We sell toys online under our own brand, and want a mini caged quadcopter as a cheap gift for children, flown indoors with a parent nearby.
Most returns of flying toys come from broken propellers, parcel damage and dead motors.

1. Volume is 200,000 a year. Purchase cost matters more than anything except safety.
2. With its guards on, it fits in 140 x 140 x 42 mm. Ready to fly, it weighs no more than 55 g.
3. It runs at 3.7 V nominal, draws about 10 W on average and flies for 6 minutes on a charge. It charges from our present USB lead, which has a BT2.0 connector.
4. It must flip and recover, so full lift is at least 1.5 times its weight.
5. A wall, a curtain or a flat hand that meets it from the side or above must not touch a turning blade.
6. It survives the parcel service and falls of 1.5 m onto a hard floor.
7. A parent replaces propellers and guards by hand. If propellers differ, the right one must be easy to identify.
8. Our returns desk can change a motor without soldering.
9. It holds its height unaided, notices walls on all four sides, and obeys our 2.4 GHz handset at 30 m.
10. Light shows all round each rotor.
11. One press on top turns it on, and another stops it. A blocked rotor must cut the drive by itself.
12. The battery can be reached only with a tool, as toy rules require, and opening it leaves no small part to lose.
13. The maker is a toy moulder with hand assembly. It has no two-material moulding, no welding and no wet gluing.

**Design reasoning**

**What 55 grams asks of four rotors**

I count on 51 g: about 24 g of mouldings, 12 g of motors, a 9 g cell, and the rest in electronics and screws. Each rotor then carries 12.8 g in hover. Its propeller must lift 13.4 g, because the guard hoops take back about 5%. A fall from 1.5 m at the mass limit brings 0.055 x 9.81 x 1.5 = 0.8 J, which calls for tough, thin plastic.

A brushless motor would last longer, but four of them need four three-phase controllers, which a cheap toy can't carry. I take brushed coreless motors, 7 x 16 mm, with the propeller straight on the 1 mm shaft. Gears would add noise and parts that break.

The motor gives 0.63 mN m per ampere. I estimate hover at 27,000 rpm and 0.62 mN m, so 0.62 / 0.63 = 0.98 A. At 34,000 rpm, lift grows with the square of speed: 13.4 x (34/27)² = 21 g a rotor, or 80 g in all after the hoops' 5%. That costs about 1 mN m, or 1.6 A; I allow 1.7 A.

**Why the propeller stays at 42 mm**

The size limit would allow about 49 mm. That propeller hovers more slowly but needs about 17% more torque. The extra loss in the winding cancels the gain in the air, and each motor draws about 2.6 W either way. The smaller propeller gives smaller rings and cages, so it wins.

The rotors stand on a 69 mm square. Each ring has a 46 mm bore, 2 mm clear of the blade tips, and is 56 mm outside. The width is 69 + 56 = 125 mm. Rotors on one diagonal turn clockwise and those on the other anticlockwise, so their drag torques balance.

**Motors that double as legs**

Each motor hangs below its propeller in a cup whose foot is the landing leg, so no separate legs are needed. Three struts join the cup to the ring. Two are 1 mm thick and stand edge-on to the air. The inward one is 3.2 mm wide and hides the motor leads in a channel. The cup, its cap and the struts cover about 170 of the disc's 1,385 mm², or 12%.

Struts alone would leave the rotor open below, and a turning blade can hurt a finger. So two hoops, 0.8 mm wide, run from strut to strut, and three short ties hold the outer one to the ring. They leave gaps of about 7 mm at most and cover another 135 mm², or 10%. The air there is about 1.4 times as fast as in the propeller. At a drag coefficient of 1, hoops and ties take back 1 x 10% x 1.4² / 4 = 5% of the lift.

Three crush ribs, 6.92 mm across, grip the can, and a shoulder sets its height. A snap-on cap with cooling windows keeps the motor in.

**Two frames that meet at the middle of the ring**

A hollow ring in one piece can't come off a mould core, and welding two halves is ruled out. I split the body at half the ring's height. Both frames are PP with 0.8 mm walls and pull straight from their moulds. The upper one is translucent, and a flexible strip with six LEDs lies round each ring inside.

Eight pegs align the frames, and one is thicker, so they close only one way round. Eight 1.4 x 4 mm screws enter from below and reach 3.1 mm into the upper frame. Snaps would save screws, but this joint holds the product together in a fall and must open again for a motor change.

**Guards that come off by hand**

Each ring carries a separate PP cage with twelve spokes and two hoops. Hoops at radii of 7.35 and 16.7 mm would leave an open centre of 13.7 mm, and about 7.5 mm between the outer one and the ring; a child's fingertip could enter the centre. So they stand at 4 and 19 mm, which takes only about 0.02 g more plastic a cage. The centre is then 7 mm wide, and no other opening in the cage is wider. A cage moulded into the frame would turn one broken spoke into a whole new frame, and would block the propeller. Three long square legs grip their sockets by the corners, with 0.04 to 0.16 mm of interference. Nine short legs only locate.

The propeller's bore is gauged to 0.90 to 0.97 mm, so it holds by press fit and pulls off. Each clockwise blade has a small pip underneath, and the feet of the clockwise cups have a matching dimple.

**Power, and a battery behind a screw**

In hover each motor needs about 2.6 of the 3.7 V, so 0.98 A in the winding is about 0.7 A from the cell. Four motors, with 0.28 A for lights and electronics, take 3.08 A, or 11.4 W. A 300 mAh cell lasts 0.3 / 3.08 h = 5.8 minutes until empty. Full throttle takes 4 x 1.7 + 0.3 = 7.1 A, against 7.5 A from a 25C cell and 9 A for the BT2.0 pair.

A charging socket in the body would need a second connector. Instead the cell unplugs and charges on the existing lead. The ABS door hooks in at the front and closes with one captive M2 screw in a brass insert, because a thread in plastic would wear with every charge.

**Sensors, button and leads**

The 30 mm square board is turned 45 degrees, so its edges face the rings. This leaves about 9.5 mm beyond each edge for the leads. Set square to the body, its corners would reach the openings where the motor leads come up. The motors use 2 A plugs, and a 3.8 mm way through cup and floor lets a plug pass. Ribs in the strut pinch the leads.

Four infrared emitters look out between the rings, in black sleeves that keep stray light out of the translucent frame. Each has about 44 degrees clear of the rings to either side. They pulse in turn, so one receiver in the belly is meant to serve all four. A barometer under foam holds height, and a 30.7 mm wire is a quarter wave at 2.44 GHz.

The button is a tongue cut in the ABS canopy, which saves a part. A second press resets the controller in hardware. A current shunt detects a blocked motor, which would draw 4.3 A, and the controller stops all four.

**Nine moulds and one pass of assembly**

At this volume every plastic part is injection moulded. Clockwise and anticlockwise propellers need a mould each. The canopy, motor cap and infrared sleeve need slides, and the frames don't.

Assembly builds up in the lower frame: door insert, motors, caps, receiver, light strips, sleeves with emitters, then board and plugs. The upper frame closes over them and is screwed from below. Canopy with foam, propellers, cages, cell and door follow.

To change a motor, undo eight screws and lift the upper frame with canopy and cages still on it; the rings pass over the propellers. Then pull the propeller, unsnap the cap and unplug the motor.

**Check against the brief**

1. Volume: the processes suit it. Cost: not costed; parts, moulds and assembly have to be priced before release.
2. Size: met, 125 x 125 x 37.5 mm of 140 x 140 x 42 mm. Mass: about 51 g by estimate, to be weighed.
3. Voltage: met, 3.7 V. Charging lead: the connector matches; its current has yet to be checked against the 300 mAh cell. Power is 11.4 W by estimate, 14% over. Six minutes is missed: the cell is empty after 5.8, and a low-cell cut-off comes earlier still. The hoops that cost the time keep fingers off the blades, so they stay, but both misses are open. A 350 mAh cell would bring about 6.5 minutes until empty for 1.5 g more, but it needs a longer battery bay, and the cut-off and the drag of cups and struts (point 4) may still bring it under six. That has to be worked out, and the model doesn't have it. Whether the higher power will do is a question for you, not yet answered.
4. Lift: 80 / 51 = 1.57 by estimate, and 1.45 at the 55 g limit, but not shown. Cups and struts, reckoned like the hoops, take up to 6% more, which leaves under 1.5. Full throttle also needs about 3.6 V at the motors, while the cell sags at 7.1 A. Both losses have to be worked out, and the mass cut or a stronger motor chosen, before the test.
5. Guarding: a flat wall meets the rings first, and the cage clears the blade tips by 2.6 mm at its legs and nearly 3 mm above. How far a pressing hand or a curtain bends it is to be tested. The toy safety test's finger probe is 8.6 mm across for children over three, the youngest this toy suits. The gaps of about 7 mm, above and below, stop it, unless it bends the hoops far enough to reach a blade. That test has to be passed before release.
6. Falls and parcel: to be tested, thin struts first.
7. Propellers and guards: the pips identify the hand, but are only 0.2 mm high; if parents miss them, the propellers need two colours. That both pull off easily and still stay on in flight is to be tested. Grip depends on bores and legs held to a few hundredths, gauged in each cavity.
8. Motor change without solder: met, as the 3.4 mm plug passes the 3.8 mm way. The brushed motors' life isn't known; a running test has to show it before release.
9. Height hold, wall sensing and 30 m range: to be tested. The single receiver points down and stands 2 mm below the belly, so side echoes are the doubtful point. If they are too weak, receivers must look out sideways.
10. Light: six LEDs in each ring; evenness to be tested.
11. Button and blocked rotor: provided for, to be tested.
12. Battery access: the need for a tool is met, at the price of a screwdriver at every charge. Whether the screw stays in the door over many charges is to be tested, since its thread has once cut its way through.
13. Maker's limits: met; the only adhesive is the foam's own backing.

design.py (build123d, millimetres) builds the pieces and their assembly, and ends with product, the parts list, where each made piece names the folder of its shop programs. Its other words: bodies: what moves as one, the first standing still; joins: how the copies of a body hold; joints: a tree, each at 0 in the pose drawn; followers: pushed along until they touch; cables: drawn only; order: each copy with the way it comes from, and how far; show: about six seconds of the product at work; limbs: a latch, tab or flap that bends as part of its piece; yearly: how many are made in a year; spec: the ratings, loads, sizes and flows of such a product; turn: leaves its place by turning; drives: what moves each axis; balances: it walks, flies, swims or balances; tolerances: datums, sizes and fits that matter, by piece. Part 1 of 2:

FILE: design.py
"""Caged mini quadcopter. The front is +y; the feet stand on z = 0."""
import functools
import math

from build123d import *


# ---------------------------------------------------------------- frame
ROTOR = 34.5                        # each rotor axis from the middle, in x and in y
ARM = ROTOR * math.sqrt(2)
WALL = 0.8                          # PP mouldings
DRAFT = 1.0
RING_OUT, RING_IN = 28.0, 23.0
RING_BOTTOM, SEAM, RING_TOP = 23.5, 27.0, 30.5
RING_ROUND, NOTCH_R = 3.7, 8.0
FLOOR = RING_BOTTOM + WALL
RECESS_Z, RECESS_SIDE, RECESS_TIP, RECESS_SLOPE = 29.9, 29.3, 32.2, 65    # seat of the canopy
OPENING_SIDE, OPENING_TIP = 32.2, 29.0

# Infrared barrels. Rows: x, half width at the seam, half width and height of the shoulder, and of the top
BARREL = [(34.0, 4.3, 4.15, 1.7, 3.1, 3.4), (40.2, 3.7, 3.55, 1.5, 1.8, 3.25), (40.7, 3.3, 3.15, 1.35, 1.55, 3.0)]
NOSE, BARREL_BLEND = BARREL[-1][0], 2.0
SLEEVE_D, SLEEVE_FACE_D, SLEEVE_RIM, SLEEVE_L, SLEEVE_PLAY = 4.4, 5.0, 0.7, 5.7, 0.1
SLEEVE_BACK = NOSE - SLEEVE_L
LAMP_D, LAMP_L, LAMP_FLANGE_D, LAMP_FLANGE, LAMP_LEG, LAMP_PITCH = 3.0, 4.3, 3.8, 1.0, 2.2, 2.54    # T-1 package
PRESS, HUB_PRESS = 0.09, 0.05       # interference of the pressed seats, and of a propeller on its shaft
BORE_LIMITS, LEG_LIMITS = [-0.05, 0.02], [-0.03, 0.03]    # of a bore that holds by its press fit alone, and of the cages' legs and sockets

# Screws and pegs
SCREW_D, SCREW_L, SCREW_HEAD_D, SCREW_HEAD = 1.4, 4.0, 2.7, 1.16
PILOT, CLEAR, WELL_D, BOSS_D = 1.1, 1.6, 3.0, 3.0
WELL_TOP, BOSS_MEET, PILOT_TOP = 24.9, 25.8, 29.45
RING_SCREW_R, ARM_SCREW = 25.3, (27.5, -7.6)
PEG_R, PEG_ANGLE, PEG_L, PEG_WALL = 26.1, 60, 1.3, 0.7
PEG_SIZES = [1.7] + [1.2] * 7       # the thick one lets the frames close one way round only

# Pods. Struts run out along x from the rotor axis, as corners (x, z)
POD_R, POD_BORE_R, POD_BOTTOM, POD_WAIST, POD_TOP = 4.65, 3.65, 4.2, 16.3, 18.5
FOOT_R, POD_ROUND, FOOT_ROUND = 2.7, 1.5, 0.8
MAIN_STRUT = [(4.0, 12.9), (25.0, 22.8), (25.0, 23.9), (23.4, 23.9), (23.4, 25.5), (4.0, 17.2)]
THIN_STRUT = [(4.0, 14.3), (23.4, 23.8), (23.4, 26.8), (4.0, 17.8)]
MAIN_STRUT_W, THIN_STRUT_W, STRUT_BLEND = 3.2, 1.0, 0.9
STRUT_PARTING, STRUT_SLOPE = 13.7, 25.3    # the mould's parting along a strut: its height on the rotor axis, and its angle
GUARD_RADII, GUARD_HOOP = (9.5, 16.0), (0.8, 0.4, 1.6)    # hoops that keep fingers out from below: width on the parting and at the edges, height
GUARD_TIE = [(16.0, 20.2), (23.4, 23.8), (23.4, 26.2), (16.0, 22.5)]    # from the outer hoop to the ring, midway between the struts
CHANNEL = [(2.8, 3.0), (24.3, 3.0), (24.3, 24.45), (23.0, 24.45), (2.8, 15.85)]   # way of the motor leads
CHANNEL_W, LEAD_WINDOW, LEAD_SILL = 1.45, (24.0, 25.0, 28.6), 20.0
PLUG_WAY, MOUTH_TOP = 3.8, 9.0      # the cup's mouth and the floor's window pass a motor's plug however it is turned
GRIPS, GRIP_GAP, GRIP_W, GRIP_H = (7.0, 14.0, 21.0), 1.1, 0.8, 2.3    # pairs of ribs that pinch the two 0.65 leads
BARB_W, BARB_OUT, BARB_Z, BARB_PLAY = 2.2, 0.4, 16.05, 0.15
CAP_TOP, CAP_HOLE_D = 26.8, 4.4
WINDOW_W, WINDOW_Z = 2.7, (20.8, 25.6)
LOOP_W, LOOP_T, LOOP_BOTTOM, LOOP_TOP, LOOP_PLAY = 4.2, 0.85, 15.1, 21.3, 0.08
BAND_R, BAND_TOP = 5.3, 19.9        # the collar round the cap's rim

# Coreless motor, size 716
MOTOR_D, MOTOR_L, SHAFT_D, SHAFT_OUT = 7.0, 16.0, 1.0, 5.5
MOTOR_PLAY = 0.2                    # under the cap
MOTOR_Z = CAP_TOP - WALL - MOTOR_PLAY - MOTOR_L
SEAT_D, SHOULDER_D = 6.92, 6.2

# Propeller. Rows: radius, width in plan, rise from trailing to leading edge, thickness
HUB_D, HUB_Z, HUB_H, BLADE_Z, HUB_VENT = 3.8, 27.1, 5.3, 29.8, 0.6
HUB_SEAT = MOTOR_Z + MOTOR_L + SHAFT_OUT - HUB_Z    # the shaft's end stops the hub here, 0.7 above the motor's nose
MARK_D, MARK_H = 1.2, 0.2           # a pip under each clockwise blade, and a dimple in the foot of its pod
BLADE = [(1.0, 3.0, 1.9, 1.05), (3.5, 4.5, 2.25, 1.0), (7.0, 5.9, 2.3, 0.95), (10.5, 6.9, 2.15, 0.9), (14.0, 7.3, 1.85, 0.9),
         (17.0, 6.8, 1.45, 0.88), (19.0, 5.5, 1.05, 0.85), (20.3, 3.6, 0.65, 0.82), (21.0, 1.2, 0.2, 0.75)]
CAMBER = 0.06                       # of the width
BLADE_EDGE = 0.62                   # a round nose and a blunt tail, so that the melt fills them
BLADE_ANGLES = (138, 45, 137, 44)

# Cage
SPOKES, SPOKE_D, HOOP_D, HOOP_RADII = 12, 0.85, 1.0, (4.0, 19.0)
DOME_R, DOME_TOP = 66.0, 37.1
LEG_R, LEG_HOLE, LEG_END, LEG_LEAD = 24.1, 1.0, 28.3, 0.3
# Three long legs enter first; they are square and grip by their corners, about 6 N each. The others slip in and only locate
GRIP_LEGS, LEG_PRESS, LEG_SQUARE, LEG_POINT, LEG_PLAY, SHORT_LEG_END = 3, 0.1, 0.8, 1.1, 0.12, 29.0
COLLAR_D, COLLAR_H, LEG_BOSS_D, LEG_BOSS_Z = 1.9, 0.2, 2.2, 27.5

# Canopy. Its skin is turned about z, as points (r, z) outside the crown
SHELL = 1.1                         # ABS mouldings
CANOPY_SIDE, CANOPY_TIP, CANOPY_SLOPE = 30.2, 31.2, 31
CROWN_R, CROWN_Z, DISH_R, DISH_Z = 12.4, 37.3, 10.7, 37.0
CANOPY_SKIN = [(CROWN_R, CROWN_Z), (13.6, 36.25), (15.4, 35.5), (18.0, 34.95), (22.0, 34.25), (32.0, 32.75)]
CANOPY_INSIDE = [(11.9, DISH_Z - SHELL), (14.8, 34.5), (20.0, 33.35), (28.5, 31.3), (32.0, 30.9)]
POCKET_END, POCKET_Z, POCKET_RISE, POCKET_SIDE = 28.2, 32.5, 14, 33.3
BUTTON_R, SLIT, TAB_W, TAB_ROOT = 5.0, 0.55, 6.2, 5.9
SIGN_R, SIGN_W, SIGN_DEEP = 3.75, 0.4, 0.2
HOOK_X, HOOK_Y, HOOK_W, HOOK_T, HOOK_BARB, HOOK_PLAY, CATCH_Z = 25.5, 4.2, 2.5, 1.0, 0.5, 0.1, 26.1
CREST_Z, HOOK_LEAD = CATCH_Z - BARB_PLAY, 1.3
HANDS = (1, -1, 1, -1)              # point by point the barbs face anticlockwise and clockwise, so that no twist frees them
KEY_W, KEY_Y, KEY_Z, KEY_PLAY = 2.0, (29.95, 30.9), 28.1, 0.2    # under the front point

# Belly
BELLY_X, BELLY_Y, BELLY_Z, BELLY_CUT_R = 16.3, 23.0, 14.5, 24.5
BAY_X, BAY_Y, POCKET_Y = 10.6, BELLY_Y - WALL, 21.7
GALLERY_X, PARTITION_Y = BELLY_X - WALL, (-13.0, 11.0)    # beside the cell, for its plug and the slack of the leads
CELL = (20.0, 32.0, 7.5)            # pouch cell 752030, 32 long with its protection circuit
CELL_Y, CELL_PLAY = -1.0, 0.3
DOOR_TOP, DOOR_PLAY, DOOR_SWING = BELLY_Z + SHELL, 0.15, 6
DOOR_SCREW_Y, DOOR_SCREW_D, DOOR_SCREW_L, DOOR_SCREW_HEAD, DOOR_SCREW_WAIST = -20.3, 2.0, 5.0, (3.5, 1.3), (1.4, 1.5)
INSERT_D, INSERT_L, INSERT_BOSS_D = 3.0, 4.0, 5.8
CELL_Z = DOOR_TOP                   # it lies on the door, with 0.4 above it to swell into
LEDGE_X, LEDGE_W, LEDGE_L = 7.4, 3.4, 1.6
BT_SOCKET, BT_GRIP, BT_IN, BT_WALL, BT_PITCH = (7.5, 6.4, 3.6), 4.5, 4.0, 0.6, 2.0    # BT2.0 battery connector, two poles
BT_AT, BT_PLAY = (13.4, -7.3, DOOR_TOP + BT_SOCKET[1] / 2), 0.2     # where plug and socket meet; the pair lies on edge
BATTERY_LEAD, LEAD_BEND = 1.3, 3.1  # 22 AWG; every lead bends with a radius of so many diameters
SOCKET_WINDOW = (-10.1, -3.2, 16.3, 20.6)    # in the bay's roof, to pass the socket
RELIEF_GAP, RELIEF_END, RELIEF_TOP = 1.1, 2.5, 25.9    # a slit that pinches the board's two leads and takes the pull on them
RECEIVER_AT, RECEIVER_Z = (-13.45, -13.0), 16.8

# Flight board, turned so that its edges face the rings; places are in its own frame
BOARD, BOARD_T, BOARD_Z, BOARD_TURN, BOARD_CORNER = 30.0, 1.0, 26.9, 45, 2.0
BOARD_TOP = BOARD_Z + BOARD_T
BOARD_SCREWS = [(12.5, -12.5), (-12.5, 12.5)]
BOARD_PEG, BOARD_REST, BOARD_PEG_HOLE = (13.2, 13.2), (-13.3, -13.3), 1.4
BATTERY_PADS, BATTERY_HOLE = [(13.3, 10.9), (10.9, 13.3)], 1.1
SWITCH_AT, SWITCH, SWITCH_KNOB, SWITCH_TRAVEL, STEM_GAP = (-1.5, -1.5), (4.2, 3.2, 1.7), 0.8, 0.25, 0.15
BAROMETER_AT, FOAM_D, FOAM_H, FOAM_SQUEEZE, FOAM_POST_D = (5.8, -5.8), 5.6, 5.0, 1.3, 5.0
ANTENNA_AT, ANTENNA_D, ANTENNA_BEND, ANTENNA_RUNS = (-8.3, 8.3), 0.6, 1.5, (5.4, 16.6, 10.0)    # a quarter wave at 2.44 GHz
ANTENNA_Z = BOARD_Z - 0.4
ACH_PITCH, ACH_L, ACH_H, ACH_PLUG_L, ACH_FLOOR = 1.2, 4.3, 1.4, 3.4, 0.2    # JST ACH, mated from above
SOCKET_OUT, MOTOR_SOCKET, LIGHT_SOCKET, RECEIVER_SOCKET = 12.1, 3.9, -2.7, 9.85    # from the middle, and along the edge
RECEIVER_SIDE = 2

# Light strips
STRIP_R, STRIP_T, STRIP_W, STRIP_ARC, STRIP_LEDS, LED = RING_IN + WALL + 0.25, 0.25, 3.0, 346, 6, (0.7, 2.0, 1.25)
STRIP_Z = FLOOR + 0.05


# ---------------------------------------------------------------- places
def tan(degrees):
    return math.tan(math.radians(degrees))


def polar(r, degrees):
    return r * math.cos(math.radians(degrees)), r * math.sin(math.radians(degrees))


def dome_z(r):
    return DOME_TOP - DOME_R + math.sqrt(DOME_R ** 2 - r ** 2)


QUARTERS = [Rot(0, 0, 90 * k) for k in range(4)]
SIDES = [q * Rot(0, 0, BOARD_TURN) for q in QUARTERS]               # x points at a ring
PODS = [s * Pos(ARM, 0) * Rot(0, 0, 180) for s in SIDES]            # on the rotor axes, x points at the middle
RINGS = [q * Pos(ROTOR, ROTOR) for q in QUARTERS]
STRUTS = [Rot(0, 0, a) for a in (0, 120, 240)]
LATCHES = [Rot(0, 0, a) for a in (60, 180, 300)]
LEGS = [r * Pos(*polar(LEG_R, 360 * k / SPOKES)) for r in RINGS for k in range(SPOKES)]
RING_SCREWS = [p * Pos(-RING_SCREW_R, 0) for p in PODS]
FRAME_SCREWS = RING_SCREWS + [q * Pos(ARM_SCREW[0], hand * ARM_SCREW[1]) for q, hand in zip(QUARTERS, HANDS)]
PEGS = [p * Pos(*polar(PEG_R, 180 + a)) for p in PODS for a in (-PEG_ANGLE, PEG_ANGLE)]
BARRELS = [q * Pos(0, 0, SEAM) * Rot(0, 90, 0) for q in QUARTERS]   # z points out of a barrel
ON_BOARD = SIDES[0]
STEM = (ON_BOARD * Pos(*SWITCH_AT)).position
LEAD_HOLES = [(ON_BOARD * Pos(*pad)).position for pad in BATTERY_PADS]
CW, CCW = (1, 3), (0, 2)            # quadrants: front left and rear right turn clockwise
UP = (Align.CENTER, Align.CENTER, Align.MIN)


# ---------------------------------------------------------------- shared features
def turned(*corners):
    """A solid of revolution about z, from corners (r, z)."""
    with BuildPart() as body:
        with BuildSketch(Plane.XZ):
            with BuildLine():
                Polyline(*corners, close=True)
            make_face()
        revolve(axis=Axis.Z)
    return body.part


def post(d, z0, z1, draft=DRAFT):
    """A round post or pin, d across at z0, that narrows toward z1."""
    return turned((0, z0), (d / 2, z0), (d / 2 - abs(z1 - z0) * tan(draft), z1), (0, z1))


def web(corners, width):
    """A flat web through corners (x, z), centred on y = 0."""
    with BuildPart() as body:
        with BuildSketch(Plane.XZ):
            with BuildLine():
                Polyline(*corners, close=True)
            make_face()
        extrude(amount=width / 2, both=True)
    return body.part


def block(x0, x1, y0, y1, z0, z1, draft=0.0):
    """A block with these sides at z0, that narrows toward z1."""
    lean = abs(z1 - z0) * tan(draft)
    with BuildPart() as body:
        for z, less in ((z0, 0), (z1, 2 * lean)):
            with BuildSketch(Plane.XY.offset(z)):
                with Locations(((x0 + x1) / 2, (y0 + y1) / 2)):
                    Rectangle(abs(x1 - x0) - less, abs(y1 - y0) - less)
        loft(ruled=True)
    return body.part


def star(side, tip, z0, z1, slope=0.0, corner=0.0):
    """The four-pointed plan between the rings: side from each rotor axis and tip from the middle at z0, leaning in by slope."""
    lean = (z1 - z0) * tan(slope)
    with BuildPart() as body:
        add(block(-tip, tip, -tip, tip, z0, z1, slope))
        with Locations(*[r * Rot(0, 0, 45) for r in RINGS]):
            add(turned((0, z0), (side, z0), (side + lean, z1), (0, z1)), mode=Mode.SUBTRACT)
        if corner:
            fillet([e for e in body.edges() if e.bounding_box().size.Z > (z1 - z0) / 2], corner)
    return body.part


@functools.cache
def clover(inset, side):
    """Half of the frame's body, above (side 1) or below (-1) the seam, inset from its skin."""
    ring, notch = RING_OUT - inset, NOTCH_R + inset
    centre = Vector(ROTOR + math.sqrt((ring + notch) ** 2 - ROTOR ** 2), 0)
    rotor = Vector(ROTOR, ROTOR)
    touch = rotor + (centre - rotor).normalized() * ring
    with BuildPart() as body:
        with BuildSketch(Plane.XY.offset(SEAM - side)):
            with BuildLine():
                for k in range(4):
                    way = [Vector(p).rotate(Axis.Z, 90 * k) for p in (
                        (touch.X, -touch.Y), (centre.X - notch, 0), touch, rotor + Vector(*polar(ring, 45)), (touch.Y, touch.X))]
                    ThreePointArc(*way[:3])
                    ThreePointArc(*way[2:])
            make_face()
        extrude(amount=1 + RING_TOP - SEAM - inset, dir=(0, 0, side))
        fillet(body.edges().group_by(Axis.Z)[-1 if side > 0 else 0], RING_ROUND - inset)
        split(bisect_by=Plane.XY.offset(SEAM), keep=Keep.TOP if side > 0 else Keep.BOTTOM)
    return body.part


def frame_room(side, inset=WALL):
    """The room in one half of the frame: the ring channels and the middle."""
    with BuildPart() as room:
        add(clover(inset, side))
        with Locations(*[p * Rot(0, 0, 180) for p in PODS]):
            add(post(2 * (RING_IN + inset), 0, 2 * SEAM, 0), mode=Mode.SUBTRACT)
    return room.part


def barrel(side):
    """Half of an infrared barrel, pointing along x."""
    with BuildPart() as body:
        for x, waist, shoulder, shoulder_h, top, top_h in BARREL:
            with BuildSketch(Plane.YZ.offset(x)) as section:
                half = [(waist, 0), (shoulder, shoulder_h), (top, top_h)]
                with BuildLine():
                    Polyline(*[(y, SEAM + side * h) for y, h in half + [(-y, h) for y, h in half[::-1]]], close=True)
                make_face()
                fillet([v for v in section.vertices() if abs(v.Y - SEAM) > 0.1], BARREL_BLEND)
        loft(ruled=True)
    return body.part


def sleeve_seat(more=0.0):
    """The seat of an infrared sleeve and its two collars, along z; the sleeve's face lies flush with the nose."""
    rear, front, back = SLEEVE_BACK + SLEEVE_RIM + SLEEVE_PLAY + more, NOSE - SLEEVE_RIM - SLEEVE_PLAY - more, SLEEVE_BACK - 1.5
    collar, tube = ((d + SLEEVE_PLAY) / 2 + more for d in (SLEEVE_FACE_D, SLEEVE_D))
    return turned((0, back), (collar, back), (collar, rear), (tube, rear), (tube, front), (collar, front), (collar, NOSE + 0.5), (0, NOSE + 0.5))


def ring_bore(more=0.0):
    """The air way through a ring; it flares where it cuts the belly's corners."""
    return turned((0, BELLY_Z - 1), (BELLY_CUT_R + more, BELLY_Z - 1), (BELLY_CUT_R + more, BELLY_Z), (RING_IN + more, RING_BOTTOM),
                  (RING_IN + more, RING_TOP + 1), (0, RING_TOP + 1))


def side_pocket(more=0.0):
    """The belly's hollow on the left of the battery bay, open upward."""
    with BuildPart() as room:
        add(block(-(BAY_X + WALL - 0.1 - more), -(BELLY_X - WALL + 0.2 + more), -POCKET_Y - more, POCKET_Y + more,
                  FLOOR + 0.1, BELLY_Z + WALL - more, DRAFT))
        with Locations(*[p * Pos(0, 0, WALL + 0.2) * Rot(0, 0, 180) for p in PODS]):
            add(ring_bore(WALL + 0.05 - more), mode=Mode.SUBTRACT)
    return room.part


def bay_room(inset, top, draft):
    """The battery bay with its gallery, open downward; two rings cut its corners."""
    with BuildPart() as room:
        add(block(inset - BAY_X, GALLERY_X - inset, inset - BAY_Y, BAY_Y - inset, BELLY_Z, top, draft))
        with Locations(RINGS[0], RINGS[3]):
            add(post(2 * (BELLY_CUT_R + WALL + inset), BELLY_Z, top, -draft), mode=Mode.SUBTRACT)
        add(block(inset - BAY_X, BAY_X - inset, -BELLY_Y - (0 if inset else 1), 1 - BAY_Y, BELLY_Z, DOOR_TOP, draft))
    return room.part


def ledge_window(side):
    """The window in the bay's roof through which the mould forms a ledge of the door."""
    x, half = side * LEDGE_X, LEDGE_W / 2 + 0.3
    return block(x - half, x + half, BAY_Y - LEDGE_L - 0.3, BAY_Y + 0.15, FLOOR + 0.1, DOOR_TOP - 0.1, 0.6)


def lead_channel(higher=0.0):
    """The mouth and the slot in a cup, and the channel under its main strut with the ribs that grip the leads."""
    half, ((x1, z1), (x0, z0)) = CHANNEL_W / 2, CHANNEL[-2:]
    with BuildPart() as way:
        add(web([(x, z + higher * (k > 1)) for k, (x, z) in enumerate(CHANNEL)], 2 * CHANNEL_W))
        lean = RING_BOTTOM * tan(0.55)
        add(block(0, RING_OUT, -half - lean, half + lean, 0, SEAM, 0.55), mode=Mode.INTERSECT)
        add(block(x0, POD_R + 1, -PLUG_WAY / 2 - 0.1, PLUG_WAY / 2 + 0.1, CHANNEL[0][1], MOUTH_TOP, DRAFT))
        with Locations(*[Pos(x, 0, z0 + (x - x0) * (z1 - z0) / (x1 - x0)) * Rot(0, 0, a) for x in GRIPS for a in (-90, 90)]):
            add(web([(GRIP_GAP / 2, 1), (GRIP_GAP / 2, 0.7 - GRIP_H), (half + 0.2, -GRIP_H), (half + 0.2, 1)], GRIP_W), mode=Mode.SUBTRACT)
    return way.part


def lead_window():
    """The slot for a motor's leads in the belly's wall and the floor, and behind it the window for their plug."""
    start, wide, end = LEAD_WINDOW
    with BuildPart() as window:
        for x0, x1, half in ((start, wide + 1, CHANNEL_W / 2 + 0.2), (wide, end, PLUG_WAY / 2 + 0.1)):
            add(block(x0, x1, -half, half, SEAM + 1, LEAD_SILL, 0.7))
    return window.part


def cup_bore(more=0.0):
    """The room in a cup and its foot, with a notch in the shoulder that leads to the mouth."""
    floor, bore, foot, shoulder = POD_BOTTOM + WALL - more, POD_BORE_R + more, FOOT_R - WALL + more, SHOULDER_D / 2 + more
    with BuildPart() as room:
        add(turned((0, WALL - more), (foot - 0.12, WALL - more), (foot, floor), (shoulder - 0.08, floor), (shoulder, MOTOR_Z - more),
                   (bore - 0.12, MOTOR_Z - more), (bore + 0.08, POD_TOP - 0.4),
                   (bore + 0.25, POD_TOP), (bore + 0.25, POD_TOP + 1), (0, POD_TOP + 1)).rotate(Axis.Z, 180))
        add(block(FOOT_R - WALL + 0.2, CHANNEL[0][0] + 0.2, -PLUG_WAY / 2 + 0.1 - more, PLUG_WAY / 2 - 0.1 + more, MOTOR_Z + 0.1, floor, DRAFT))
    return room.part


def strut(corners, width):
    """A web that is widest on the parting, with draft up and down from there."""
    half, reach = width / 2, 5
    with BuildPart() as body:
        with BuildSketch(Plane.YZ):
            side = [(half - abs(h) * tan(DRAFT), STRUT_PARTING + h) for h in (-reach, 0, reach)]
            with BuildLine():
                Polyline(*side, *[(-y, z) for y, z in side[::-1]], close=True)
            make_face()
        extrude(amount=2 * RING_IN, dir=(1, 0, tan(STRUT_SLOPE)))
        add(web(corners, 2 * width), mode=Mode.INTERSECT)
    return body.part


def guard_hoop(r):
    """A hoop from strut to strut; it is widest on their parting and thins up and down, to spare the air."""
    wide, thin, high = GUARD_HOOP
    section = [(-thin, -high), (thin, -high), (wide, 0), (thin, high), (-thin, high), (-wide, 0)]
    return turned(*[(r + x / 2, STRUT_PARTING + (r + x / 2) * tan(STRUT_SLOPE) + z / 2) for x, z in section]).rotate(Axis.Z, 30)


@functools.cache
def pod():
    """A motor cup with its foot, barbs, three struts and the guard hoops between them; the main strut lies along x."""
    # Three crush ribs grip the 7 mm can, and a shoulder sets its height
    grip, back = SEAT_D / 2, POD_BORE_R + 0.3
    with BuildPart() as rib:
        add(web([(grip, MOTOR_Z), (grip, POD_TOP - 2), (back - 0.1, POD_TOP - 0.7), (back - 0.1, MOTOR_Z)], 1))
        with BuildSketch(Plane.XY.offset(MOTOR_Z)):
            with BuildLine():
                Polyline((grip, 0.15), (back, 0.5), (back, -0.5), (grip, -0.15), close=True)
            make_face()
        extrude(amount=POD_TOP, mode=Mode.INTERSECT)
    with BuildPart() as blend:
        with BuildSketch(Plane.XY.offset(RING_BOTTOM)):
            root, half = RING_IN - STRUT_BLEND - 0.3, MAIN_STRUT_W / 2 - 0.2
            with BuildLine():
                Polyline((root, -half), (RING_IN + 0.2, -half - STRUT_BLEND - 0.5), (RING_IN + 0.2, half + STRUT_BLEND + 0.5), (root, half), close=True)
            make_face()
        extrude(amount=SEAM - RING_BOTTOM)
        add(web(MAIN_STRUT, 2 * MAIN_STRUT_W), mode=Mode.INTERSECT)
    # A barb is curved like the cap's loop that rides over it
    with BuildPart() as barb:
        root, crest = POD_R - 0.4, POD_R + BARB_OUT
        add(turned((root, BARB_Z), (crest, BARB_Z), (crest, BARB_Z + 0.5), (root, POD_TOP - 0.2)).rotate(Axis.Z, 180))
        add(block(0, 2 * POD_R, -BARB_W / 2, BARB_W / 2, 0, POD_TOP), mode=Mode.INTERSECT)
    with BuildPart() as cup:
        add(turned((0, 0), (FOOT_R - 0.12, 0), (FOOT_R, POD_BOTTOM), (POD_R - 0.27, POD_BOTTOM), (POD_R, POD_WAIST),
                   (POD_R, POD_TOP), (0, POD_TOP)))
        for z, radius in ((POD_BOTTOM, POD_ROUND), (0, FOOT_ROUND)):
            fillet(cup.edges().filter_by(GeomType.CIRCLE).filter_by_position(Axis.Z, z - 0.1, z + 0.1).sort_by(SortBy.RADIUS)[-1], radius)
        add(strut(MAIN_STRUT, MAIN_STRUT_W))
        add(blend.part)
        with Locations(*STRUTS[1:]):
            add(strut(THIN_STRUT, THIN_STRUT_W))
        add([guard_hoop(r) for r in GUARD_RADII])
        with Locations(*LATCHES):
            add(strut(GUARD_TIE, THIN_STRUT_W))
        with Locations(*LATCHES):
            add(barb.part)
        add(cup_bore(), mode=Mode.SUBTRACT)
        with Locations(*LATCHES):
            add(rib.part)
    return cup.part


# ---------------------------------------------------------------- moulded pieces
def bay_fittings():
    """What hangs from the bay's roof: the cell's stops, the partition, the connector's cradle, the door's boss and ledges"""
    roof, front, rear = RING_BOTTOM + 0.1, CELL_Y + CELL[1] / 2 + CELL_PLAY, CELL_Y - CELL[1] / 2 - CELL_PLAY
    (x, y, z), fork = BT_AT, BATTERY_LEAD / 2 + 0.2
    with BuildPart() as fittings:
        add(block(-BAY_X - 0.3, LEDGE_X, front - 0.1, front + WALL, roof, DOOR_TOP, 0.6))
        add(block(-BAY_X - 0.3, INSERT_BOSS_D / 2 + 1, rear - WALL - 0.1, rear, roof, DOOR_TOP, 0.6))
        add(block(BAY_X - 0.1, BAY_X + WALL, *PARTITION_Y, roof, DOOR_TOP, 0.6))
        # A fork at each end of the mated pair passes the leads, and two ribs keep the pair down on the door
        with Locations((0, y - BT_GRIP - BT_PLAY - WALL / 2), (0, y + BT_SOCKET[0] + BT_PLAY + WALL / 2)):
            for x0, x1 in ((BAY_X + 0.3, x - fork), (x + fork, GALLERY_X + 0.3)):
                add(block(x0, x1, -WALL / 2 - 0.05, WALL / 2 + 0.05, roof, DOOR_TOP + 1.5, 0.6))
        with Locations((0, y - BT_GRIP / 2), (0, y + BT_SOCKET[0] / 2)):
            add(block(BAY_X + 0.3, GALLERY_X + 0.3, -WALL / 2, WALL / 2, roof, z + BT_SOCKET[1] / 2 + BT_PLAY, DRAFT))
        with Locations((-LEDGE_X, 0), (LEDGE_X, 0)):
            add(block(-LEDGE_W / 2, LEDGE_W / 2, BAY_Y - LEDGE_L, BAY_Y + 0.3, BELLY_Z, DOOR_TOP - 0.1))
        with Locations((0, DOOR_SCREW_Y)):
            add(post(INSERT_BOSS_D, roof, DOOR_TOP, 0.6))
    return fittings.part


def board_posts():
    """Two screw bosses, a rest, a rest with the peg that keys the board, and the collar of the battery leads"""
    y, half = LEAD_HOLES[0].Y, RELIEF_GAP / 2 + WALL
    with BuildPart() as posts:
        add(block(SOCKET_WINDOW[1] + 0.2, RELIEF_END + WALL, y - half, y + half, FLOOR - WALL / 2, RELIEF_TOP, DRAFT))
        with Locations(*[ON_BOARD * Pos(*at) for at in BOARD_SCREWS]):
            add(post(BOSS_D + 0.2, FLOOR - WALL / 2, BOARD_Z))
        with Locations(ON_BOARD * Pos(*BOARD_PEG), ON_BOARD * Pos(*BOARD_REST)):
            add(post(2.0, FLOOR - WALL / 2, BOARD_Z))
        with Locations(ON_BOARD * Pos(*BOARD_PEG)):
            add(post(BOARD_PEG_HOLE - 0.2, BOARD_Z, BOARD_TOP + 0.4, 5))
    return posts.part


def belly_holes():
    """Pilots of the board's screws, the seats of the door's insert and of the receiver, and the windows in the bay's roof"""
    seat, y, mouth = INSERT_D / 2, LEAD_HOLES[0].Y, SOCKET_WINDOW[1]
    with BuildPart() as holes:
        with Locations(*[ON_BOARD * Pos(*at) for at in BOARD_SCREWS]):
            add(post(PILOT + 0.04, BOARD_Z, RING_BOTTOM, 0.7))
        with Locations((0, DOOR_SCREW_Y)):
            add(turned((0, DOOR_TOP), (seat + 0.15, DOOR_TOP), (seat, DOOR_TOP + 0.3), (seat, DOOR_TOP + INSERT_L), (seat - 0.2, DOOR_TOP + INSERT_L),
                       (seat - 0.26, RING_BOTTOM), (0, RING_BOTTOM)))
        with Locations(RECEIVER_AT):
            add(post(LAMP_D - PRESS, BELLY_Z, RECEIVER_Z, 0))
        add([ledge_window(-1), ledge_window(1), block(*SOCKET_WINDOW, FLOOR, RING_BOTTOM)])
        with BuildSketch(Plane.XY.offset(RING_BOTTOM)):
            slit = [(mouth - 0.1, RELIEF_GAP / 2 + 0.3), (mouth + 0.7, RELIEF_GAP / 2), (RELIEF_END, RELIEF_GAP / 2)]
            with BuildLine():
                Polyline(*[(x, y - half) for x, half in slit], *[(x, y + half) for x, half in slit[::-1]], close=True)
            make_face()
        extrude(amount=RELIEF_TOP - RING_BOTTOM)
    return holes.part


def frame_screw_holes():
    """Wells and clearance holes of the frame's screws, and the sockets of its pegs"""
    with BuildPart() as holes:
        with Locations(*FRAME_SCREWS):
            add(turned((0, RING_BOTTOM), (WELL_D / 2, RING_BOTTOM), (WELL_D / 2 - 0.03, WELL_TOP), (CLEAR / 2, WELL_TOP), (CLEAR / 2, SEAM), (0, SEAM)))
        for place, d in zip(PEGS, PEG_SIZES):
            add(place * post(d + 0.15, SEAM, SEAM - PEG_L - 0.3))
    return holes.part


@functools.cache
def make_lower_frame():
    with BuildPart() as room:
        add(frame_room(-1))
        with Locations(*FRAME_SCREWS):
            add(post(WELL_D + 2 * WALL, RING_BOTTOM, BOSS_MEET), mode=Mode.SUBTRACT)
        for place, d in zip(PEGS, PEG_SIZES):
            add(place * post(d + 2 * PEG_WALL, RING_BOTTOM, SEAM), mode=Mode.SUBTRACT)
    with BuildPart() as pocket:
        add(side_pocket())
        with Locations(RECEIVER_AT):
            add(post(LAMP_D + 2 * WALL, BELLY_Z, RECEIVER_Z), mode=Mode.SUBTRACT)
    with BuildPart() as bay:
        add(bay_room(0, RING_BOTTOM, 0.6))
        add(bay_fittings(), mode=Mode.SUBTRACT)
    with BuildPart() as frame:
        add(clover(0, -1))
        lean = (FLOOR - BELLY_Z) * tan(DRAFT)
        add(block(-BELLY_X - lean, BELLY_X + lean, -BELLY_Y - lean, BELLY_Y + lean, FLOOR, BELLY_Z, DRAFT))
        with Locations(*QUARTERS):
            add(barrel(-1))
        with Locations(*[p * Rot(0, 0, 180) for p in PODS]):
            add(ring_bore(), mode=Mode.SUBTRACT)
        add([room.part, pocket.part, bay.part], mode=Mode.SUBTRACT)
        with Locations(*BARRELS):
            add(sleeve_seat(), mode=Mode.SUBTRACT)
        add(board_posts())
        # A stop behind each infrared emitter's flange
        stop = SLEEVE_BACK - LAMP_FLANGE - SLEEVE_PLAY
        with Locations(*QUARTERS):
            add(block(stop - 1.1, stop, -0.8, 0.8, FLOOR - WALL / 2, SEAM - 0.8, DRAFT))
        add([belly_holes(), frame_screw_holes()], mode=Mode.SUBTRACT)
        with Locations(*PODS):
            add(pod())
            add(lead_channel() + lead_window(), mode=Mode.SUBTRACT)
        with Locations(*[RINGS[k] for k in CW]):
            add(post(MARK_D, 0, MARK_H, 20), mode=Mode.SUBTRACT)
    return frame.part


def hook_notch(hand):
    return block(HOOK_X - HOOK_W / 2 - 0.2, HOOK_X + HOOK_W / 2 + 0.2, 0, hand * (HOOK_Y + HOOK_PLAY), SEAM - 2, RING_TOP)


def hook_catch(hand):
    face = HOOK_Y + HOOK_PLAY
    return block(HOOK_X - HOOK_W / 2 - 0.7, HOOK_X + HOOK_W / 2 + 0.7, hand * (face - 0.05), hand * (face + 1.1), RECESS_Z, CATCH_Z, 0.7)


def canopy_recess(more=0.0):
    """The shallow seat of the canopy in the upper frame."""
    depth = RING_TOP - RECESS_Z
    with BuildPart() as seat:
        for z, out in ((RECESS_Z - more, more / 2), (RING_TOP + 0.1 - more, (depth + 0.1) * tan(RECESS_SLOPE) + more / 2)):
            with BuildSketch(Plane.XY.offset(z)) as plan:
                Rectangle(2 * (RECESS_TIP + out), 2 * (RECESS_TIP + out))
                with GridLocations(2 * ROTOR, 2 * ROTOR, 2, 2):
                    Circle(RECESS_SIDE - out, mode=Mode.SUBTRACT)
                fillet(plan.vertices(), 1.8 + out)
        loft(ruled=True)
    return seat.part


@functools.cache
def make_upper_frame():
    with BuildPart() as room:
        add(frame_room(1))
        add(star(RECESS_SIDE - 1.2, RECESS_TIP + 1.2, RECESS_Z - WALL, RECESS_Z, corner=2), mode=Mode.SUBTRACT)
        with Locations(*RING_SCREWS):
            add(block(-2.2, 2.2, -1, 1, RING_TOP, SEAM, DRAFT), mode=Mode.SUBTRACT)
        for place, d in zip(PEGS, PEG_SIZES):
            add(place * post(d + 0.35, RING_TOP, SEAM), mode=Mode.SUBTRACT)
    with BuildPart() as mouth:
        add(turned((0, SEAM), (RING_IN, SEAM), (RING_IN + 0.04, RING_TOP + 0.02), (RING_IN + 1, RING_TOP + 0.02), (0, RING_TOP + 1)))
        fillet(mouth.edges().filter_by(GeomType.CIRCLE).sort_by(SortBy.RADIUS)[1], 0.45)
    with BuildPart() as frame:
        add(clover(0, 1))
        with Locations(*QUARTERS):
            add(barrel(1))
        with Locations(*[p * Rot(0, 0, 180) for p in PODS]):
            add(mouth.part, mode=Mode.SUBTRACT)
        add([room.part, canopy_recess()], mode=Mode.SUBTRACT)
        with Locations(*BARRELS):
            add(sleeve_seat(), mode=Mode.SUBTRACT)

        # The opening under the canopy, the catches of its hooks and the notch of its key
        add(star(OPENING_SIDE, OPENING_TIP, SEAM, RING_TOP, corner=1), mode=Mode.SUBTRACT)
        for point, hand in zip(QUARTERS, HANDS):
            add(point * hook_catch(hand))
            add(point * hook_notch(hand), mode=Mode.SUBTRACT)
        add(block(-KEY_W / 2 - KEY_PLAY, KEY_W / 2 + KEY_PLAY, OPENING_TIP - 1, KEY_Y[1] + KEY_PLAY, KEY_Z, RING_TOP), mode=Mode.SUBTRACT)

        # Screw bosses and pegs
        with BuildPart():
            with Locations(*FRAME_SCREWS):
                add(post(2 * SCREW_D + 0.08, RING_TOP, BOSS_MEET))
            add(clover(WALL / 2, 1) + clover(WALL / 2, -1), mode=Mode.INTERSECT)
        with Locations(*FRAME_SCREWS):
            add(post(PILOT + 0.04, BOSS_MEET, PILOT_TOP, 0.7), mode=Mode.SUBTRACT)
        for place, d in zip(PEGS, PEG_SIZES):
            add(place * post(d, SEAM, SEAM - PEG_L, 4))

        # Sockets of the cages' legs, each with a lead-in
        hole, rim = LEG_HOLE / 2, RING_TOP + COLLAR_H
        with Locations(*LEGS):
            add(turned((0, LEG_BOSS_Z), (LEG_BOSS_D / 2 - 0.1, LEG_BOSS_Z), (LEG_BOSS_D / 2 - 0.05, RING_TOP - 0.4), (COLLAR_D / 2, RING_TOP - 0.3),
                       (COLLAR_D / 2 - 0.03, rim), (0, rim)))
            add(turned((0, LEG_END), (hole, LEG_END), (hole, rim - LEG_LEAD), (hole + 0.25, rim), (0, rim)), mode=Mode.SUBTRACT)
    return frame.part


def cage_leg(grips):
    """A leg from its pointed end to the knee."""
    pin, leg, rim, knee = (LEG_HOLE - LEG_PLAY) / 2, (LEG_HOLE + LEG_PRESS) / 2, RING_TOP + COLLAR_H, dome_z(LEG_R)
    end, shoulder, flat = LEG_END if grips else SHORT_LEG_END, rim - LEG_LEAD + 0.1, LEG_SQUARE / 2
    shank = [(leg, end + LEG_POINT)] if grips else [(pin - 0.01, end + 0.35), (pin, shoulder - 0.2), (leg, shoulder)]
    with BuildPart() as body:
        add(turned((0, end), (pin - 0.12, end), *shank, (leg, rim), (leg + 0.02, knee), (0, knee)))
        if grips:
            with PolarLocations(0, 4):
                add(block(flat, LEG_HOLE, -LEG_HOLE, LEG_HOLE, end, shoulder), mode=Mode.SUBTRACT)
    return body.part


@functools.cache
def make_cage():
    with BuildPart() as spoke:
        with BuildLine(Plane.XZ) as arc:
            ThreePointArc(*[(r, dome_z(r)) for r in (HOOP_RADII[0], HOOP_RADII[1], LEG_R)])
        with BuildSketch(Plane(arc.line @ 0, z_dir=arc.line % 0)):
            Circle(SPOKE_D / 2)
        sweep(path=arc.line)
        with Locations((LEG_R, 0, dome_z(LEG_R))):
            Sphere((LEG_HOLE + LEG_PRESS) / 2 + 0.05)
    with BuildPart() as cage:
        for r in HOOP_RADII:
            with Locations(Pos(0, 0, dome_z(r)) * Rot(0, 0, 180 / SPOKES)):
                Torus(r, HOOP_D / 2)
        with PolarLocations(0, SPOKES):
            add(spoke.part)
        for k, place in enumerate(PolarLocations(LEG_R, SPOKES).locations):
            add(place * cage_leg(grips=k % (SPOKES // GRIP_LEGS) == 0))
    return cage.part


def cap_windows(more=0.0):
    """The motor cap's three cooling windows, over the struts. Two open along y, as their slides draw"""
    low, high = WINDOW_Z
    x, slant = polar(POD_R, 120)[0] + 0.15, math.cos(math.radians(30))
    windows = []
    for width, place in ((WINDOW_W, Plane((POD_BORE_R - 0.6, 0, 0), x_dir=(0, 1, 0), z_dir=(1, 0, 0))),
                         (WINDOW_W * slant, Plane((x, 1.0, 0), x_dir=(-1, 0, 0), z_dir=(0, 1, 0))),
                         (WINDOW_W * slant, Plane((x, -1.0, 0), x_dir=(1, 0, 0), z_dir=(0, -1, 0)))):
        with BuildPart() as window:
            with BuildSketch(place) as face:
                with Locations((0, (low + high) / 2)):
                    Rectangle(width, high - low)
                fillet(face.vertices().group_by(Axis.Y)[0], 1.1)
                fillet(face.vertices().group_by(Axis.Y)[-1], 0.3)
            extrude(amount=POD_R + more)
        windows.append(window.part)
    return windows


def loop_eye():
    return block(POD_R - 0.5, POD_R + 2, -BARB_W / 2 - BARB_PLAY, BARB_W / 2 + BARB_PLAY, BARB_Z - BARB_PLAY, LOOP_TOP + 1)


@functools.cache
def make_motor_cap():
    inner, outer, top = POD_R + LOOP_PLAY, POD_R + LOOP_PLAY + LOOP_T, CAP_TOP - WALL
    with BuildPart() as loop:
        add(turned((inner + 0.3, LOOP_BOTTOM), (outer, LOOP_BOTTOM), (outer + 0.03, LOOP_BOTTOM + 0.65), (outer - 0.03, LOOP_TOP - 1.8), (POD_R - 0.3, LOOP_TOP),
                   (POD_R - 0.3, POD_TOP), (inner, POD_TOP), (inner, LOOP_BOTTOM + 0.45)).rotate(Axis.Z, 180))
        with BuildSketch(Plane.YZ) as face:
            side = [(LOOP_W / 2 - abs(z - POD_TOP) * tan(DRAFT), z) for z in (LOOP_BOTTOM, POD_TOP, LOOP_TOP)]
            with BuildLine():
                Polyline(*side, *[(-y, z) for y, z in side[::-1]], close=True)
            make_face()
            fillet(face.vertices().group_by(Axis.Y)[0], 0.6)
        extrude(amount=2 * POD_R, mode=Mode.INTERSECT)
        add(loop_eye(), mode=Mode.SUBTRACT)
    with BuildPart() as band:
        add(turned((0, POD_TOP), (BAND_R, POD_TOP), (BAND_R - 0.03, BAND_TOP), (POD_R - 0.3, WINDOW_Z[0] - 0.1), (0, WINDOW_Z[0] - 0.1)))
        with Locations(*LATCHES):
            add(loop_eye(), mode=Mode.SUBTRACT)
    with BuildPart() as cap:
        add(post(2 * POD_R, POD_TOP, CAP_TOP, 0.7))
        fillet(cap.edges().sort_by(Axis.Z)[-1], 0.4)
        add(band.part)
        with Locations(*LATCHES):
            add(loop.part)
        add(turned((0, POD_TOP), (POD_BORE_R + 0.25, POD_TOP), (POD_BORE_R, POD_TOP + 0.4), (MOTOR_D / 2 + 0.02, top - 2.5),
                   (MOTOR_D / 2 + 0.02, top), (0, top)), mode=Mode.SUBTRACT)
        add(post(CAP_HOLE_D, top, CAP_TOP, 0), mode=Mode.SUBTRACT)
        add(cap_windows(), mode=Mode.SUBTRACT)
    return cap.part


def propeller(hand):
    """Two blades on a hub; hand 1 lifts when it turns anticlockwise seen from above, -1 when clockwise."""
    with BuildPart() as blade:
        for r, width, rise, thick in BLADE:
            with BuildSketch(Plane.YZ.offset(r)):
                def face(u, off):
                    """A point u of the way from the middle to the leading edge, off the cambered mean line."""
                    return hand * u * width / 2, BLADE_Z - HUB_Z + u * rise / 2 + CAMBER * width * (1 - u ** 2) + off

                nose = 1 - BLADE_EDGE / width
                stations = ((-1, BLADE_EDGE), (-0.1, thick), (nose, BLADE_EDGE))
                upper, lower = ([face(u, side * t / 2) for u, t in stations] for side in (1, -1))
                with BuildLine():
                    Spline(*upper)
                    ThreePointArc(upper[-1], (hand * width / 2, face(nose, 0)[1]), lower[-1])
                    Spline(*lower[::-1])
                    Line(lower[0], upper[0])
                make_face()
        loft()
        if hand < 0:
            r, width, _, thick = BLADE[3]
            with Locations((r, 0, BLADE_Z - HUB_Z + CAMBER * width)):
                add(post(MARK_D + 0.3, 0, -thick / 2 - MARK_H, 15))
    with BuildPart() as prop:
        waist, bore, vent = BLADE_Z - HUB_Z, (SHAFT_D - HUB_PRESS) / 2, HUB_VENT / 2
        add(turned((0, 0), (HUB_D / 2 - 0.05, 0), (HUB_D / 2, waist), (HUB_D / 2 - 0.05, HUB_H), (0, HUB_H)).rotate(Axis.Z, 90))
        fillet(prop.edges().sort_by(Axis.Z)[-1], 0.7)
        with PolarLocations(0, 2):
            add(blade.part)
        add(turned((0, 0), (bore + 0.25, 0), (bore, 0.35), (bore, HUB_SEAT), (vent, HUB_SEAT), (vent, HUB_H), (0, HUB_H)), mode=Mode.SUBTRACT)
    return prop.part


@functools.cache
def make_propeller_cw():
    return propeller(-1)


@functools.cache
def make_propeller_ccw():
    return propeller(1)


def canopy_body(inset=0.0):
    """The canopy's outer body, or with an inset the room under it."""
    shift = inset / math.cos(math.radians(CANOPY_SLOPE))
    with BuildPart() as body:
        with BuildSketch(Plane.XZ):
            with BuildLine():
                if inset:
                    Polyline((0, RECESS_Z), (0, DISH_Z - SHELL), *CANOPY_INSIDE, (CANOPY_INSIDE[-1][0], RECESS_Z), close=True)
                else:
                    Spline(*CANOPY_SKIN)
                    Polyline(CANOPY_SKIN[-1], (CANOPY_SKIN[-1][0], RECESS_Z), (0, RECESS_Z), (0, DISH_Z), (DISH_R - 0.3, DISH_Z),
                             (DISH_R, CROWN_Z), CANOPY_SKIN[0])
            make_face()
        revolve(axis=Axis.Z)
        add(star(CANOPY_SIDE + shift, CANOPY_TIP - shift, RECESS_Z, CROWN_Z + 0.1, CANOPY_SLOPE, 0.5 if inset else 0.9), mode=Mode.INTERSECT)
    return body.part


def button_slit():
    """The slit that frees the button on three sides."""
    with BuildPart() as slit:
        with BuildSketch(Plane.XY.offset(DISH_Z - SHELL - 0.3)):
            for grow, mode in ((SLIT, Mode.ADD), (0, Mode.SUBTRACT)):
                Circle(BUTTON_R + grow, mode=mode)
                Rectangle(TAB_W + 2 * grow, TAB_ROOT, align=(Align.CENTER, Align.MIN), mode=mode)
        extrude(amount=SHELL + 0.5)
    return slit.part

@functools.cache
def make_canopy():
    with BuildPart() as pocket:
        add(star(POCKET_SIDE, POCKET_END, POCKET_Z - 1, CROWN_Z, corner=0.3))
        run = POCKET_END - CROWN_R - 5
        add(web([(POCKET_END + 1, POCKET_Z - tan(POCKET_RISE)), (POCKET_END + 1, CROWN_Z), (POCKET_END - run, CROWN_Z),
                 (POCKET_END - run, POCKET_Z + run * tan(POCKET_RISE))], 2 * CROWN_R), mode=Mode.INTERSECT)
    with BuildPart() as canopy:
        add(canopy_body())
        fillet([e for e in canopy.edges() if e.center().Z > POCKET_Z and math.hypot(e.center().X, e.center().Y) > CROWN_R + 2
                and e.geom_type != GeomType.LINE and e.bounding_box().min.Z > POCKET_Z and e.bounding_box().max.Z < DISH_Z - 0.5], 0.35)
        add(canopy_body(SHELL), mode=Mode.SUBTRACT)
        with Locations(*QUARTERS):
            add(pocket.part, mode=Mode.SUBTRACT)

        # Four hooks with square ledges, which oppose each other, and a key that brings the button's stem over the switch
        back, tip = HOOK_Y - HOOK_T, CREST_Z - HOOK_LEAD
        with BuildPart():
            for point, hand in zip(QUARTERS, HANDS):
                add(point * block(HOOK_X - HOOK_W / 2, HOOK_X + HOOK_W / 2, hand * back, hand * (HOOK_Y + 2), RECESS_Z, CROWN_Z))
            add(star(CANOPY_SIDE + 0.6, CANOPY_TIP, RECESS_Z, POCKET_Z + 0.3, CANOPY_SLOPE), mode=Mode.INTERSECT)
        with Locations(*[point * Pos(HOOK_X, 0) * Rot(0, 0, 90 * hand) for point, hand in zip(QUARTERS, HANDS)]):
            add(web([(back, RECESS_Z), (back + 0.05, tip), (HOOK_Y - 0.1, tip), (HOOK_Y + HOOK_BARB, CREST_Z - 0.2),
                     (HOOK_Y + HOOK_BARB, CREST_Z), (HOOK_Y, CREST_Z), (HOOK_Y, RECESS_Z)], HOOK_W))
        add(block(-KEY_W / 2, KEY_W / 2, *KEY_Y, RECESS_Z, KEY_Z, DRAFT))

        # A hollow post carries the foam and presses its bare face on the barometer
        with Locations(ON_BOARD * Pos(*BAROMETER_AT)):
            under, end = DISH_Z - SHELL, BOARD_TOP + FOAM_H - FOAM_SQUEEZE
            add(turned((FOAM_POST_D / 2 - 0.95, under), (FOAM_POST_D / 2, under), (FOAM_POST_D / 2 - 0.04, end), (FOAM_POST_D / 2 - 0.91, end)))

        # The button is a tab of the crown, with the power sign sunk in it
        add(button_slit(), mode=Mode.SUBTRACT)
        with BuildSketch(Plane.XY.offset(DISH_Z)):
            SlotArc(CenterArc((0, 0), SIGN_R, -30, 240, mode=Mode.PRIVATE), SIGN_W)
            with Locations((0, -2.35)):
                SlotOverall(3.4, SIGN_W, rotation=90)
        extrude(amount=-SIGN_DEEP, mode=Mode.SUBTRACT)
        with Locations((STEM.X, STEM.Y)):
            add(post(1.7, DISH_Z - SHELL, BOARD_TOP + SWITCH[2] + SWITCH_KNOB + STEM_GAP))
    return canopy.part


@functools.cache
def make_battery_door():
    """Two tongues hook over the bay's ledges, the rear swings up, and one captive screw locks it"""
    front = BAY_Y - DOOR_PLAY
    with BuildPart() as door:
        add(bay_room(DOOR_PLAY, DOOR_TOP, 0))
        with BuildSketch(Plane.XY.offset(BELLY_Z)):
            with Locations((-LEDGE_X, BAY_Y), (LEDGE_X, BAY_Y)):
                Rectangle(LEDGE_W + 2 * DOOR_PLAY, 2 * (LEDGE_L + DOOR_PLAY))
        extrude(amount=SHELL, mode=Mode.SUBTRACT)
        root = BAY_Y - LEDGE_L - 2.2
        with Locations(*[Pos(s * LEDGE_X, 0) * Rot(0, 0, 90) for s in (-1, 1)]):
            add(web([(root, DOOR_TOP), (front - 0.7, DOOR_TOP), (front - 0.2, DOOR_TOP + 0.3), (front - 0.2, DOOR_TOP + SHELL + 0.1), (root + 0.9, DOOR_TOP + SHELL + 0.1)], LEDGE_W - 0.4))
        # The screw's thread is driven through this tight hole once, and then keeps it in the door; three ridges give the thumb a grip
        with Locations((0, DOOR_SCREW_Y)):
            add(post(CLEAR, BELLY_Z, DOOR_TOP, 0), mode=Mode.SUBTRACT)
        with Locations(*[(0, -13 + 2 * k) for k in range(3)]):
            add(block(-5, 5, -0.5, 0.5, BELLY_Z, BELLY_Z - 0.3, 20))
    return door.part


@functools.cache
def make_infrared_sleeve():
    """Black tube that keeps the emitter's stray light out of the frame."""
    rim, tube, bore = SLEEVE_FACE_D / 2, SLEEVE_D / 2, (LAMP_D - PRESS) / 2
    with BuildPart() as sleeve:
        with BuildSketch(Plane.XZ):
            with BuildLine():
                Polyline((bore + 0.2, 0), (rim, 0), (rim, SLEEVE_RIM), (tube, SLEEVE_RIM), (tube, SLEEVE_L - SLEEVE_RIM),
                         (rim, SLEEVE_L - SLEEVE_RIM), (rim, SLEEVE_L), (bore, SLEEVE_L), (bore, 0.3), close=True)
            make_face()
        revolve(axis=Axis.Z)
    return sleeve.part


# ---------------------------------------------------------------- the board and what stands on it
@functools.cache
def make_flight_board():
    with BuildPart() as board:
        with BuildSketch():
            RectangleRounded(BOARD, BOARD, BOARD_CORNER)
            for places, d in ((BOARD_SCREWS, CLEAR), ([BOARD_PEG], BOARD_PEG_HOLE), (BATTERY_PADS, BATTERY_HOLE), ([ANTENNA_AT], ANTENNA_D + 0.2)):
                with Locations(*places):
                    Circle(d / 2, mode=Mode.SUBTRACT)
        extrude(amount=BOARD_T)
    return board.part


def make_antenna():
    up, along, across = ANTENNA_RUNS
    with BuildPart() as wire:
        with BuildLine() as way:
            FilletPolyline((0, 0, 0), (0, 0, up), (along, 0, up), (along, -across, up), radius=ANTENNA_BEND)
        with BuildSketch():
            Circle(ANTENNA_D / 2)
        sweep(path=way.line)
    return wire.part


def make_barometer_foam():
    with BuildPart() as pad:
        Cylinder(FOAM_D / 2, FOAM_H, align=UP)
    return pad.part


# ---------------------------------------------------------------- bought pieces
def make_motor_can():
    """Steel can with its magnet, two sintered bushes, and the brushes' end cap."""
    r, bore = MOTOR_D / 2, SHAFT_D / 2 + 0.02
    with BuildPart() as can:
        add(turned((0, 0), (r - 0.15, 0), (r - 0.15, 1.2), (r, 1.2), (r, MOTOR_L - 0.2), (r - 0.2, MOTOR_L), (1.1, MOTOR_L), (1.1, MOTOR_L + 0.6),
                   (bore, MOTOR_L + 0.6), (bore, MOTOR_L - 1.2), (0.8, MOTOR_L - 1.2), (0.8, 5.8), (bore, 5.8), (bore, 4.2), (2.5, 4.2),
                   (2.5, MOTOR_L - 0.6), (r - 0.3, MOTOR_L - 0.6), (r - 0.3, 2.6), (0.9, 2.6), (0.9, 0.9), (0, 0.9)))
    return can.part


def make_motor_rotor():
    """Shaft, commutator and ironless winding."""
    r, end = SHAFT_D / 2, MOTOR_L + SHAFT_OUT
    with BuildPart() as rotor:
        add(turned((0, 0.95), (0.75, 0.95), (0.75, 3.0), (3.0, 3.0), (3.0, MOTOR_L - 1.4), (2.7, MOTOR_L - 1.4), (2.7, 4.1), (r, 4.1),
                   (r, end - 0.15), (r - 0.15, end), (0, end)))
    return rotor.part


def screw(shank, head_d, head_h):
    """A cross-recessed pan head on a shank with corners (r, z)."""
    with BuildPart() as body:
        add(turned(*shank, (head_d / 2, 0), (head_d / 2, head_h), (0, head_h)))
        fillet(body.edges().sort_by(Axis.Z)[-1], 0.5)
        with BuildSketch(Plane.XY.offset(head_h)):
            Rectangle(head_d / 2, 0.35)
            Rectangle(0.35, head_d / 2)
        extrude(amount=-0.6, mode=Mode.SUBTRACT)
    return body.part


def make_tapping_screw():
    return screw([(0, -SCREW_L), (0.15, -SCREW_L), (SCREW_D / 2, -SCREW_L + 0.8 * SCREW_D), (SCREW_D / 2, 0)], SCREW_HEAD_D, SCREW_HEAD)


def make_door_screw():
    """Captive screw: a plain waist under the head, thinner than the thread's core."""
    r, end, (waist_d, waist_l) = DOOR_SCREW_D / 2, -DOOR_SCREW_L, DOOR_SCREW_WAIST
    return screw([(0, end), (r - 0.25, end), (r, end + 0.25), (r, -waist_l), (waist_d / 2, -waist_l), (waist_d / 2, 0)], *DOOR_SCREW_HEAD)


def make_door_insert():
    with BuildPart() as insert:
        add(post(INSERT_D, -INSERT_L, 0, 0))
        add(post(DOOR_SCREW_D, -INSERT_L, 0, 0), mode=Mode.SUBTRACT)
    return insert.part


def lamp(legs):
    """A T-1 package with clipped legs; the lens points along z from the flange's face."""
    with BuildPart() as body:
        Cylinder(LAMP_D / 2, LAMP_L, align=UP)
        fillet(body.edges().sort_by(Axis.Z)[-1], LAMP_D / 2 - 0.1)
        add(post(LAMP_FLANGE_D, -LAMP_FLANGE, 0, 0))
        with Locations((0, 0, -LAMP_FLANGE - LAMP_LEG)):
            with GridLocations(1, LAMP_PITCH / (legs - 1), 1, legs):
                Box(0.45, 0.45, LAMP_LEG, align=UP)
    return body.part


def make_infrared_emitter():
    return lamp(2)


def make_infrared_receiver():
    return lamp(3)


def make_light_strip():
    """Flexible strip, bent round a ring's inner wall, with its middle on x."""
    with BuildPart() as strip:
        with BuildSketch(Plane.XZ.rotated((0, 0, -STRIP_ARC / 2))):
            with Locations((STRIP_R, 0)):
                Rectangle(STRIP_T, STRIP_W, align=Align.MIN)
        revolve(axis=Axis.Z, revolution_arc=STRIP_ARC)
        with Locations((0, 0, STRIP_W / 2)):
            with PolarLocations(STRIP_R + STRIP_T + LED[0] / 2 - 0.05, STRIP_LEDS, 180 / STRIP_LEDS):
                Box(*LED)
    return strip.part


def make_cell():
    with BuildPart() as cell:
        Box(*CELL, align=UP)
        fillet(cell.edges().filter_by(Axis.Y), 1.5)
    return cell.part


def bt_body(x0, x1, inset=0.0):
    """A length of the BT2.0 section along x; two bevelled corners key it."""
    with BuildPart() as body:
        with BuildSketch(Plane.YZ.offset(x0)) as section:
            Rectangle(BT_SOCKET[1] - 2 * inset, BT_SOCKET[2] - 2 * inset)
            chamfer(section.vertices().group_by(Axis.Y)[-1], 1 - inset / 2)
        extrude(amount=x1 - x0)
    return body.part


def make_battery_socket():
    with BuildPart() as socket:
        add(bt_body(-BT_SOCKET[0], 0))
        add(bt_body(-BT_IN, 0, BT_WALL + 0.015), mode=Mode.SUBTRACT)
    return socket.part


def make_battery_plug():
    with BuildPart() as plug:
        add([bt_body(-BT_IN, 0, BT_WALL), bt_body(0, BT_GRIP)])
    return plug.part


def ach_plug(poles, less=0.0):
    """An ACH plug as it lies in its socket; the leads leave along x, and its two keys differ."""
    half, front = (poles * ACH_PITCH + 0.4 - less) / 2, ACH_L / 2
    with BuildPart() as plug:
        add(block(front - ACH_PLUG_L + less / 2, front, -half, half, ACH_FLOOR, ACH_H))
        for side, x in ((1, 0.2), (-1, -0.4)):
            add(block(x + less / 2, x + 0.9 - less / 2, 0, side * (half + 0.3), ACH_FLOOR, ACH_H))
    return plug.part


def ach_socket(poles):
    with BuildPart() as socket:
        Box(ACH_L, poles * ACH_PITCH + 1.8, ACH_H, align=UP)
        add(ach_plug(poles, 0.03), mode=Mode.SUBTRACT)
    return socket.part


def make_switch_body():
    with BuildPart() as body:
        Box(*SWITCH, align=UP)
        add(post(2.1, SWITCH[2] - 0.7, SWITCH[2] - 0.2, 0), mode=Mode.SUBTRACT)
        add(post(1.85, SWITCH[2] - 0.7, SWITCH[2], 0), mode=Mode.SUBTRACT)
    return body.part


def make_switch_plunger():
    with BuildPart() as plunger:
        add(post(1.8, SWITCH[2] - 0.2, SWITCH[2] + SWITCH_KNOB, 0))
        add(post(2.05, SWITCH[2] - 0.7 + SWITCH_TRAVEL, SWITCH[2] - 0.2, 0))
    return plunger.part


# ---------------------------------------------------------------- assembly
MOTORS = [p * Pos(0, 0, MOTOR_Z) for p in PODS]
PROPELLERS = [Pos(r.position) * Pos(0, 0, HUB_Z) * Rot(0, 0, a) for r, a in zip(RINGS, BLADE_ANGLES)]
MOTOR_PLUGS = [s * Pos(SOCKET_OUT, MOTOR_SOCKET, BOARD_TOP) for s in SIDES]
LIGHT_PLUGS = [s * Pos(SOCKET_OUT, LIGHT_SOCKET, BOARD_TOP) for s in SIDES]
RECEIVER_PLUG = SIDES[RECEIVER_SIDE] * Pos(SOCKET_OUT, RECEIVER_SOCKET, BOARD_TOP)
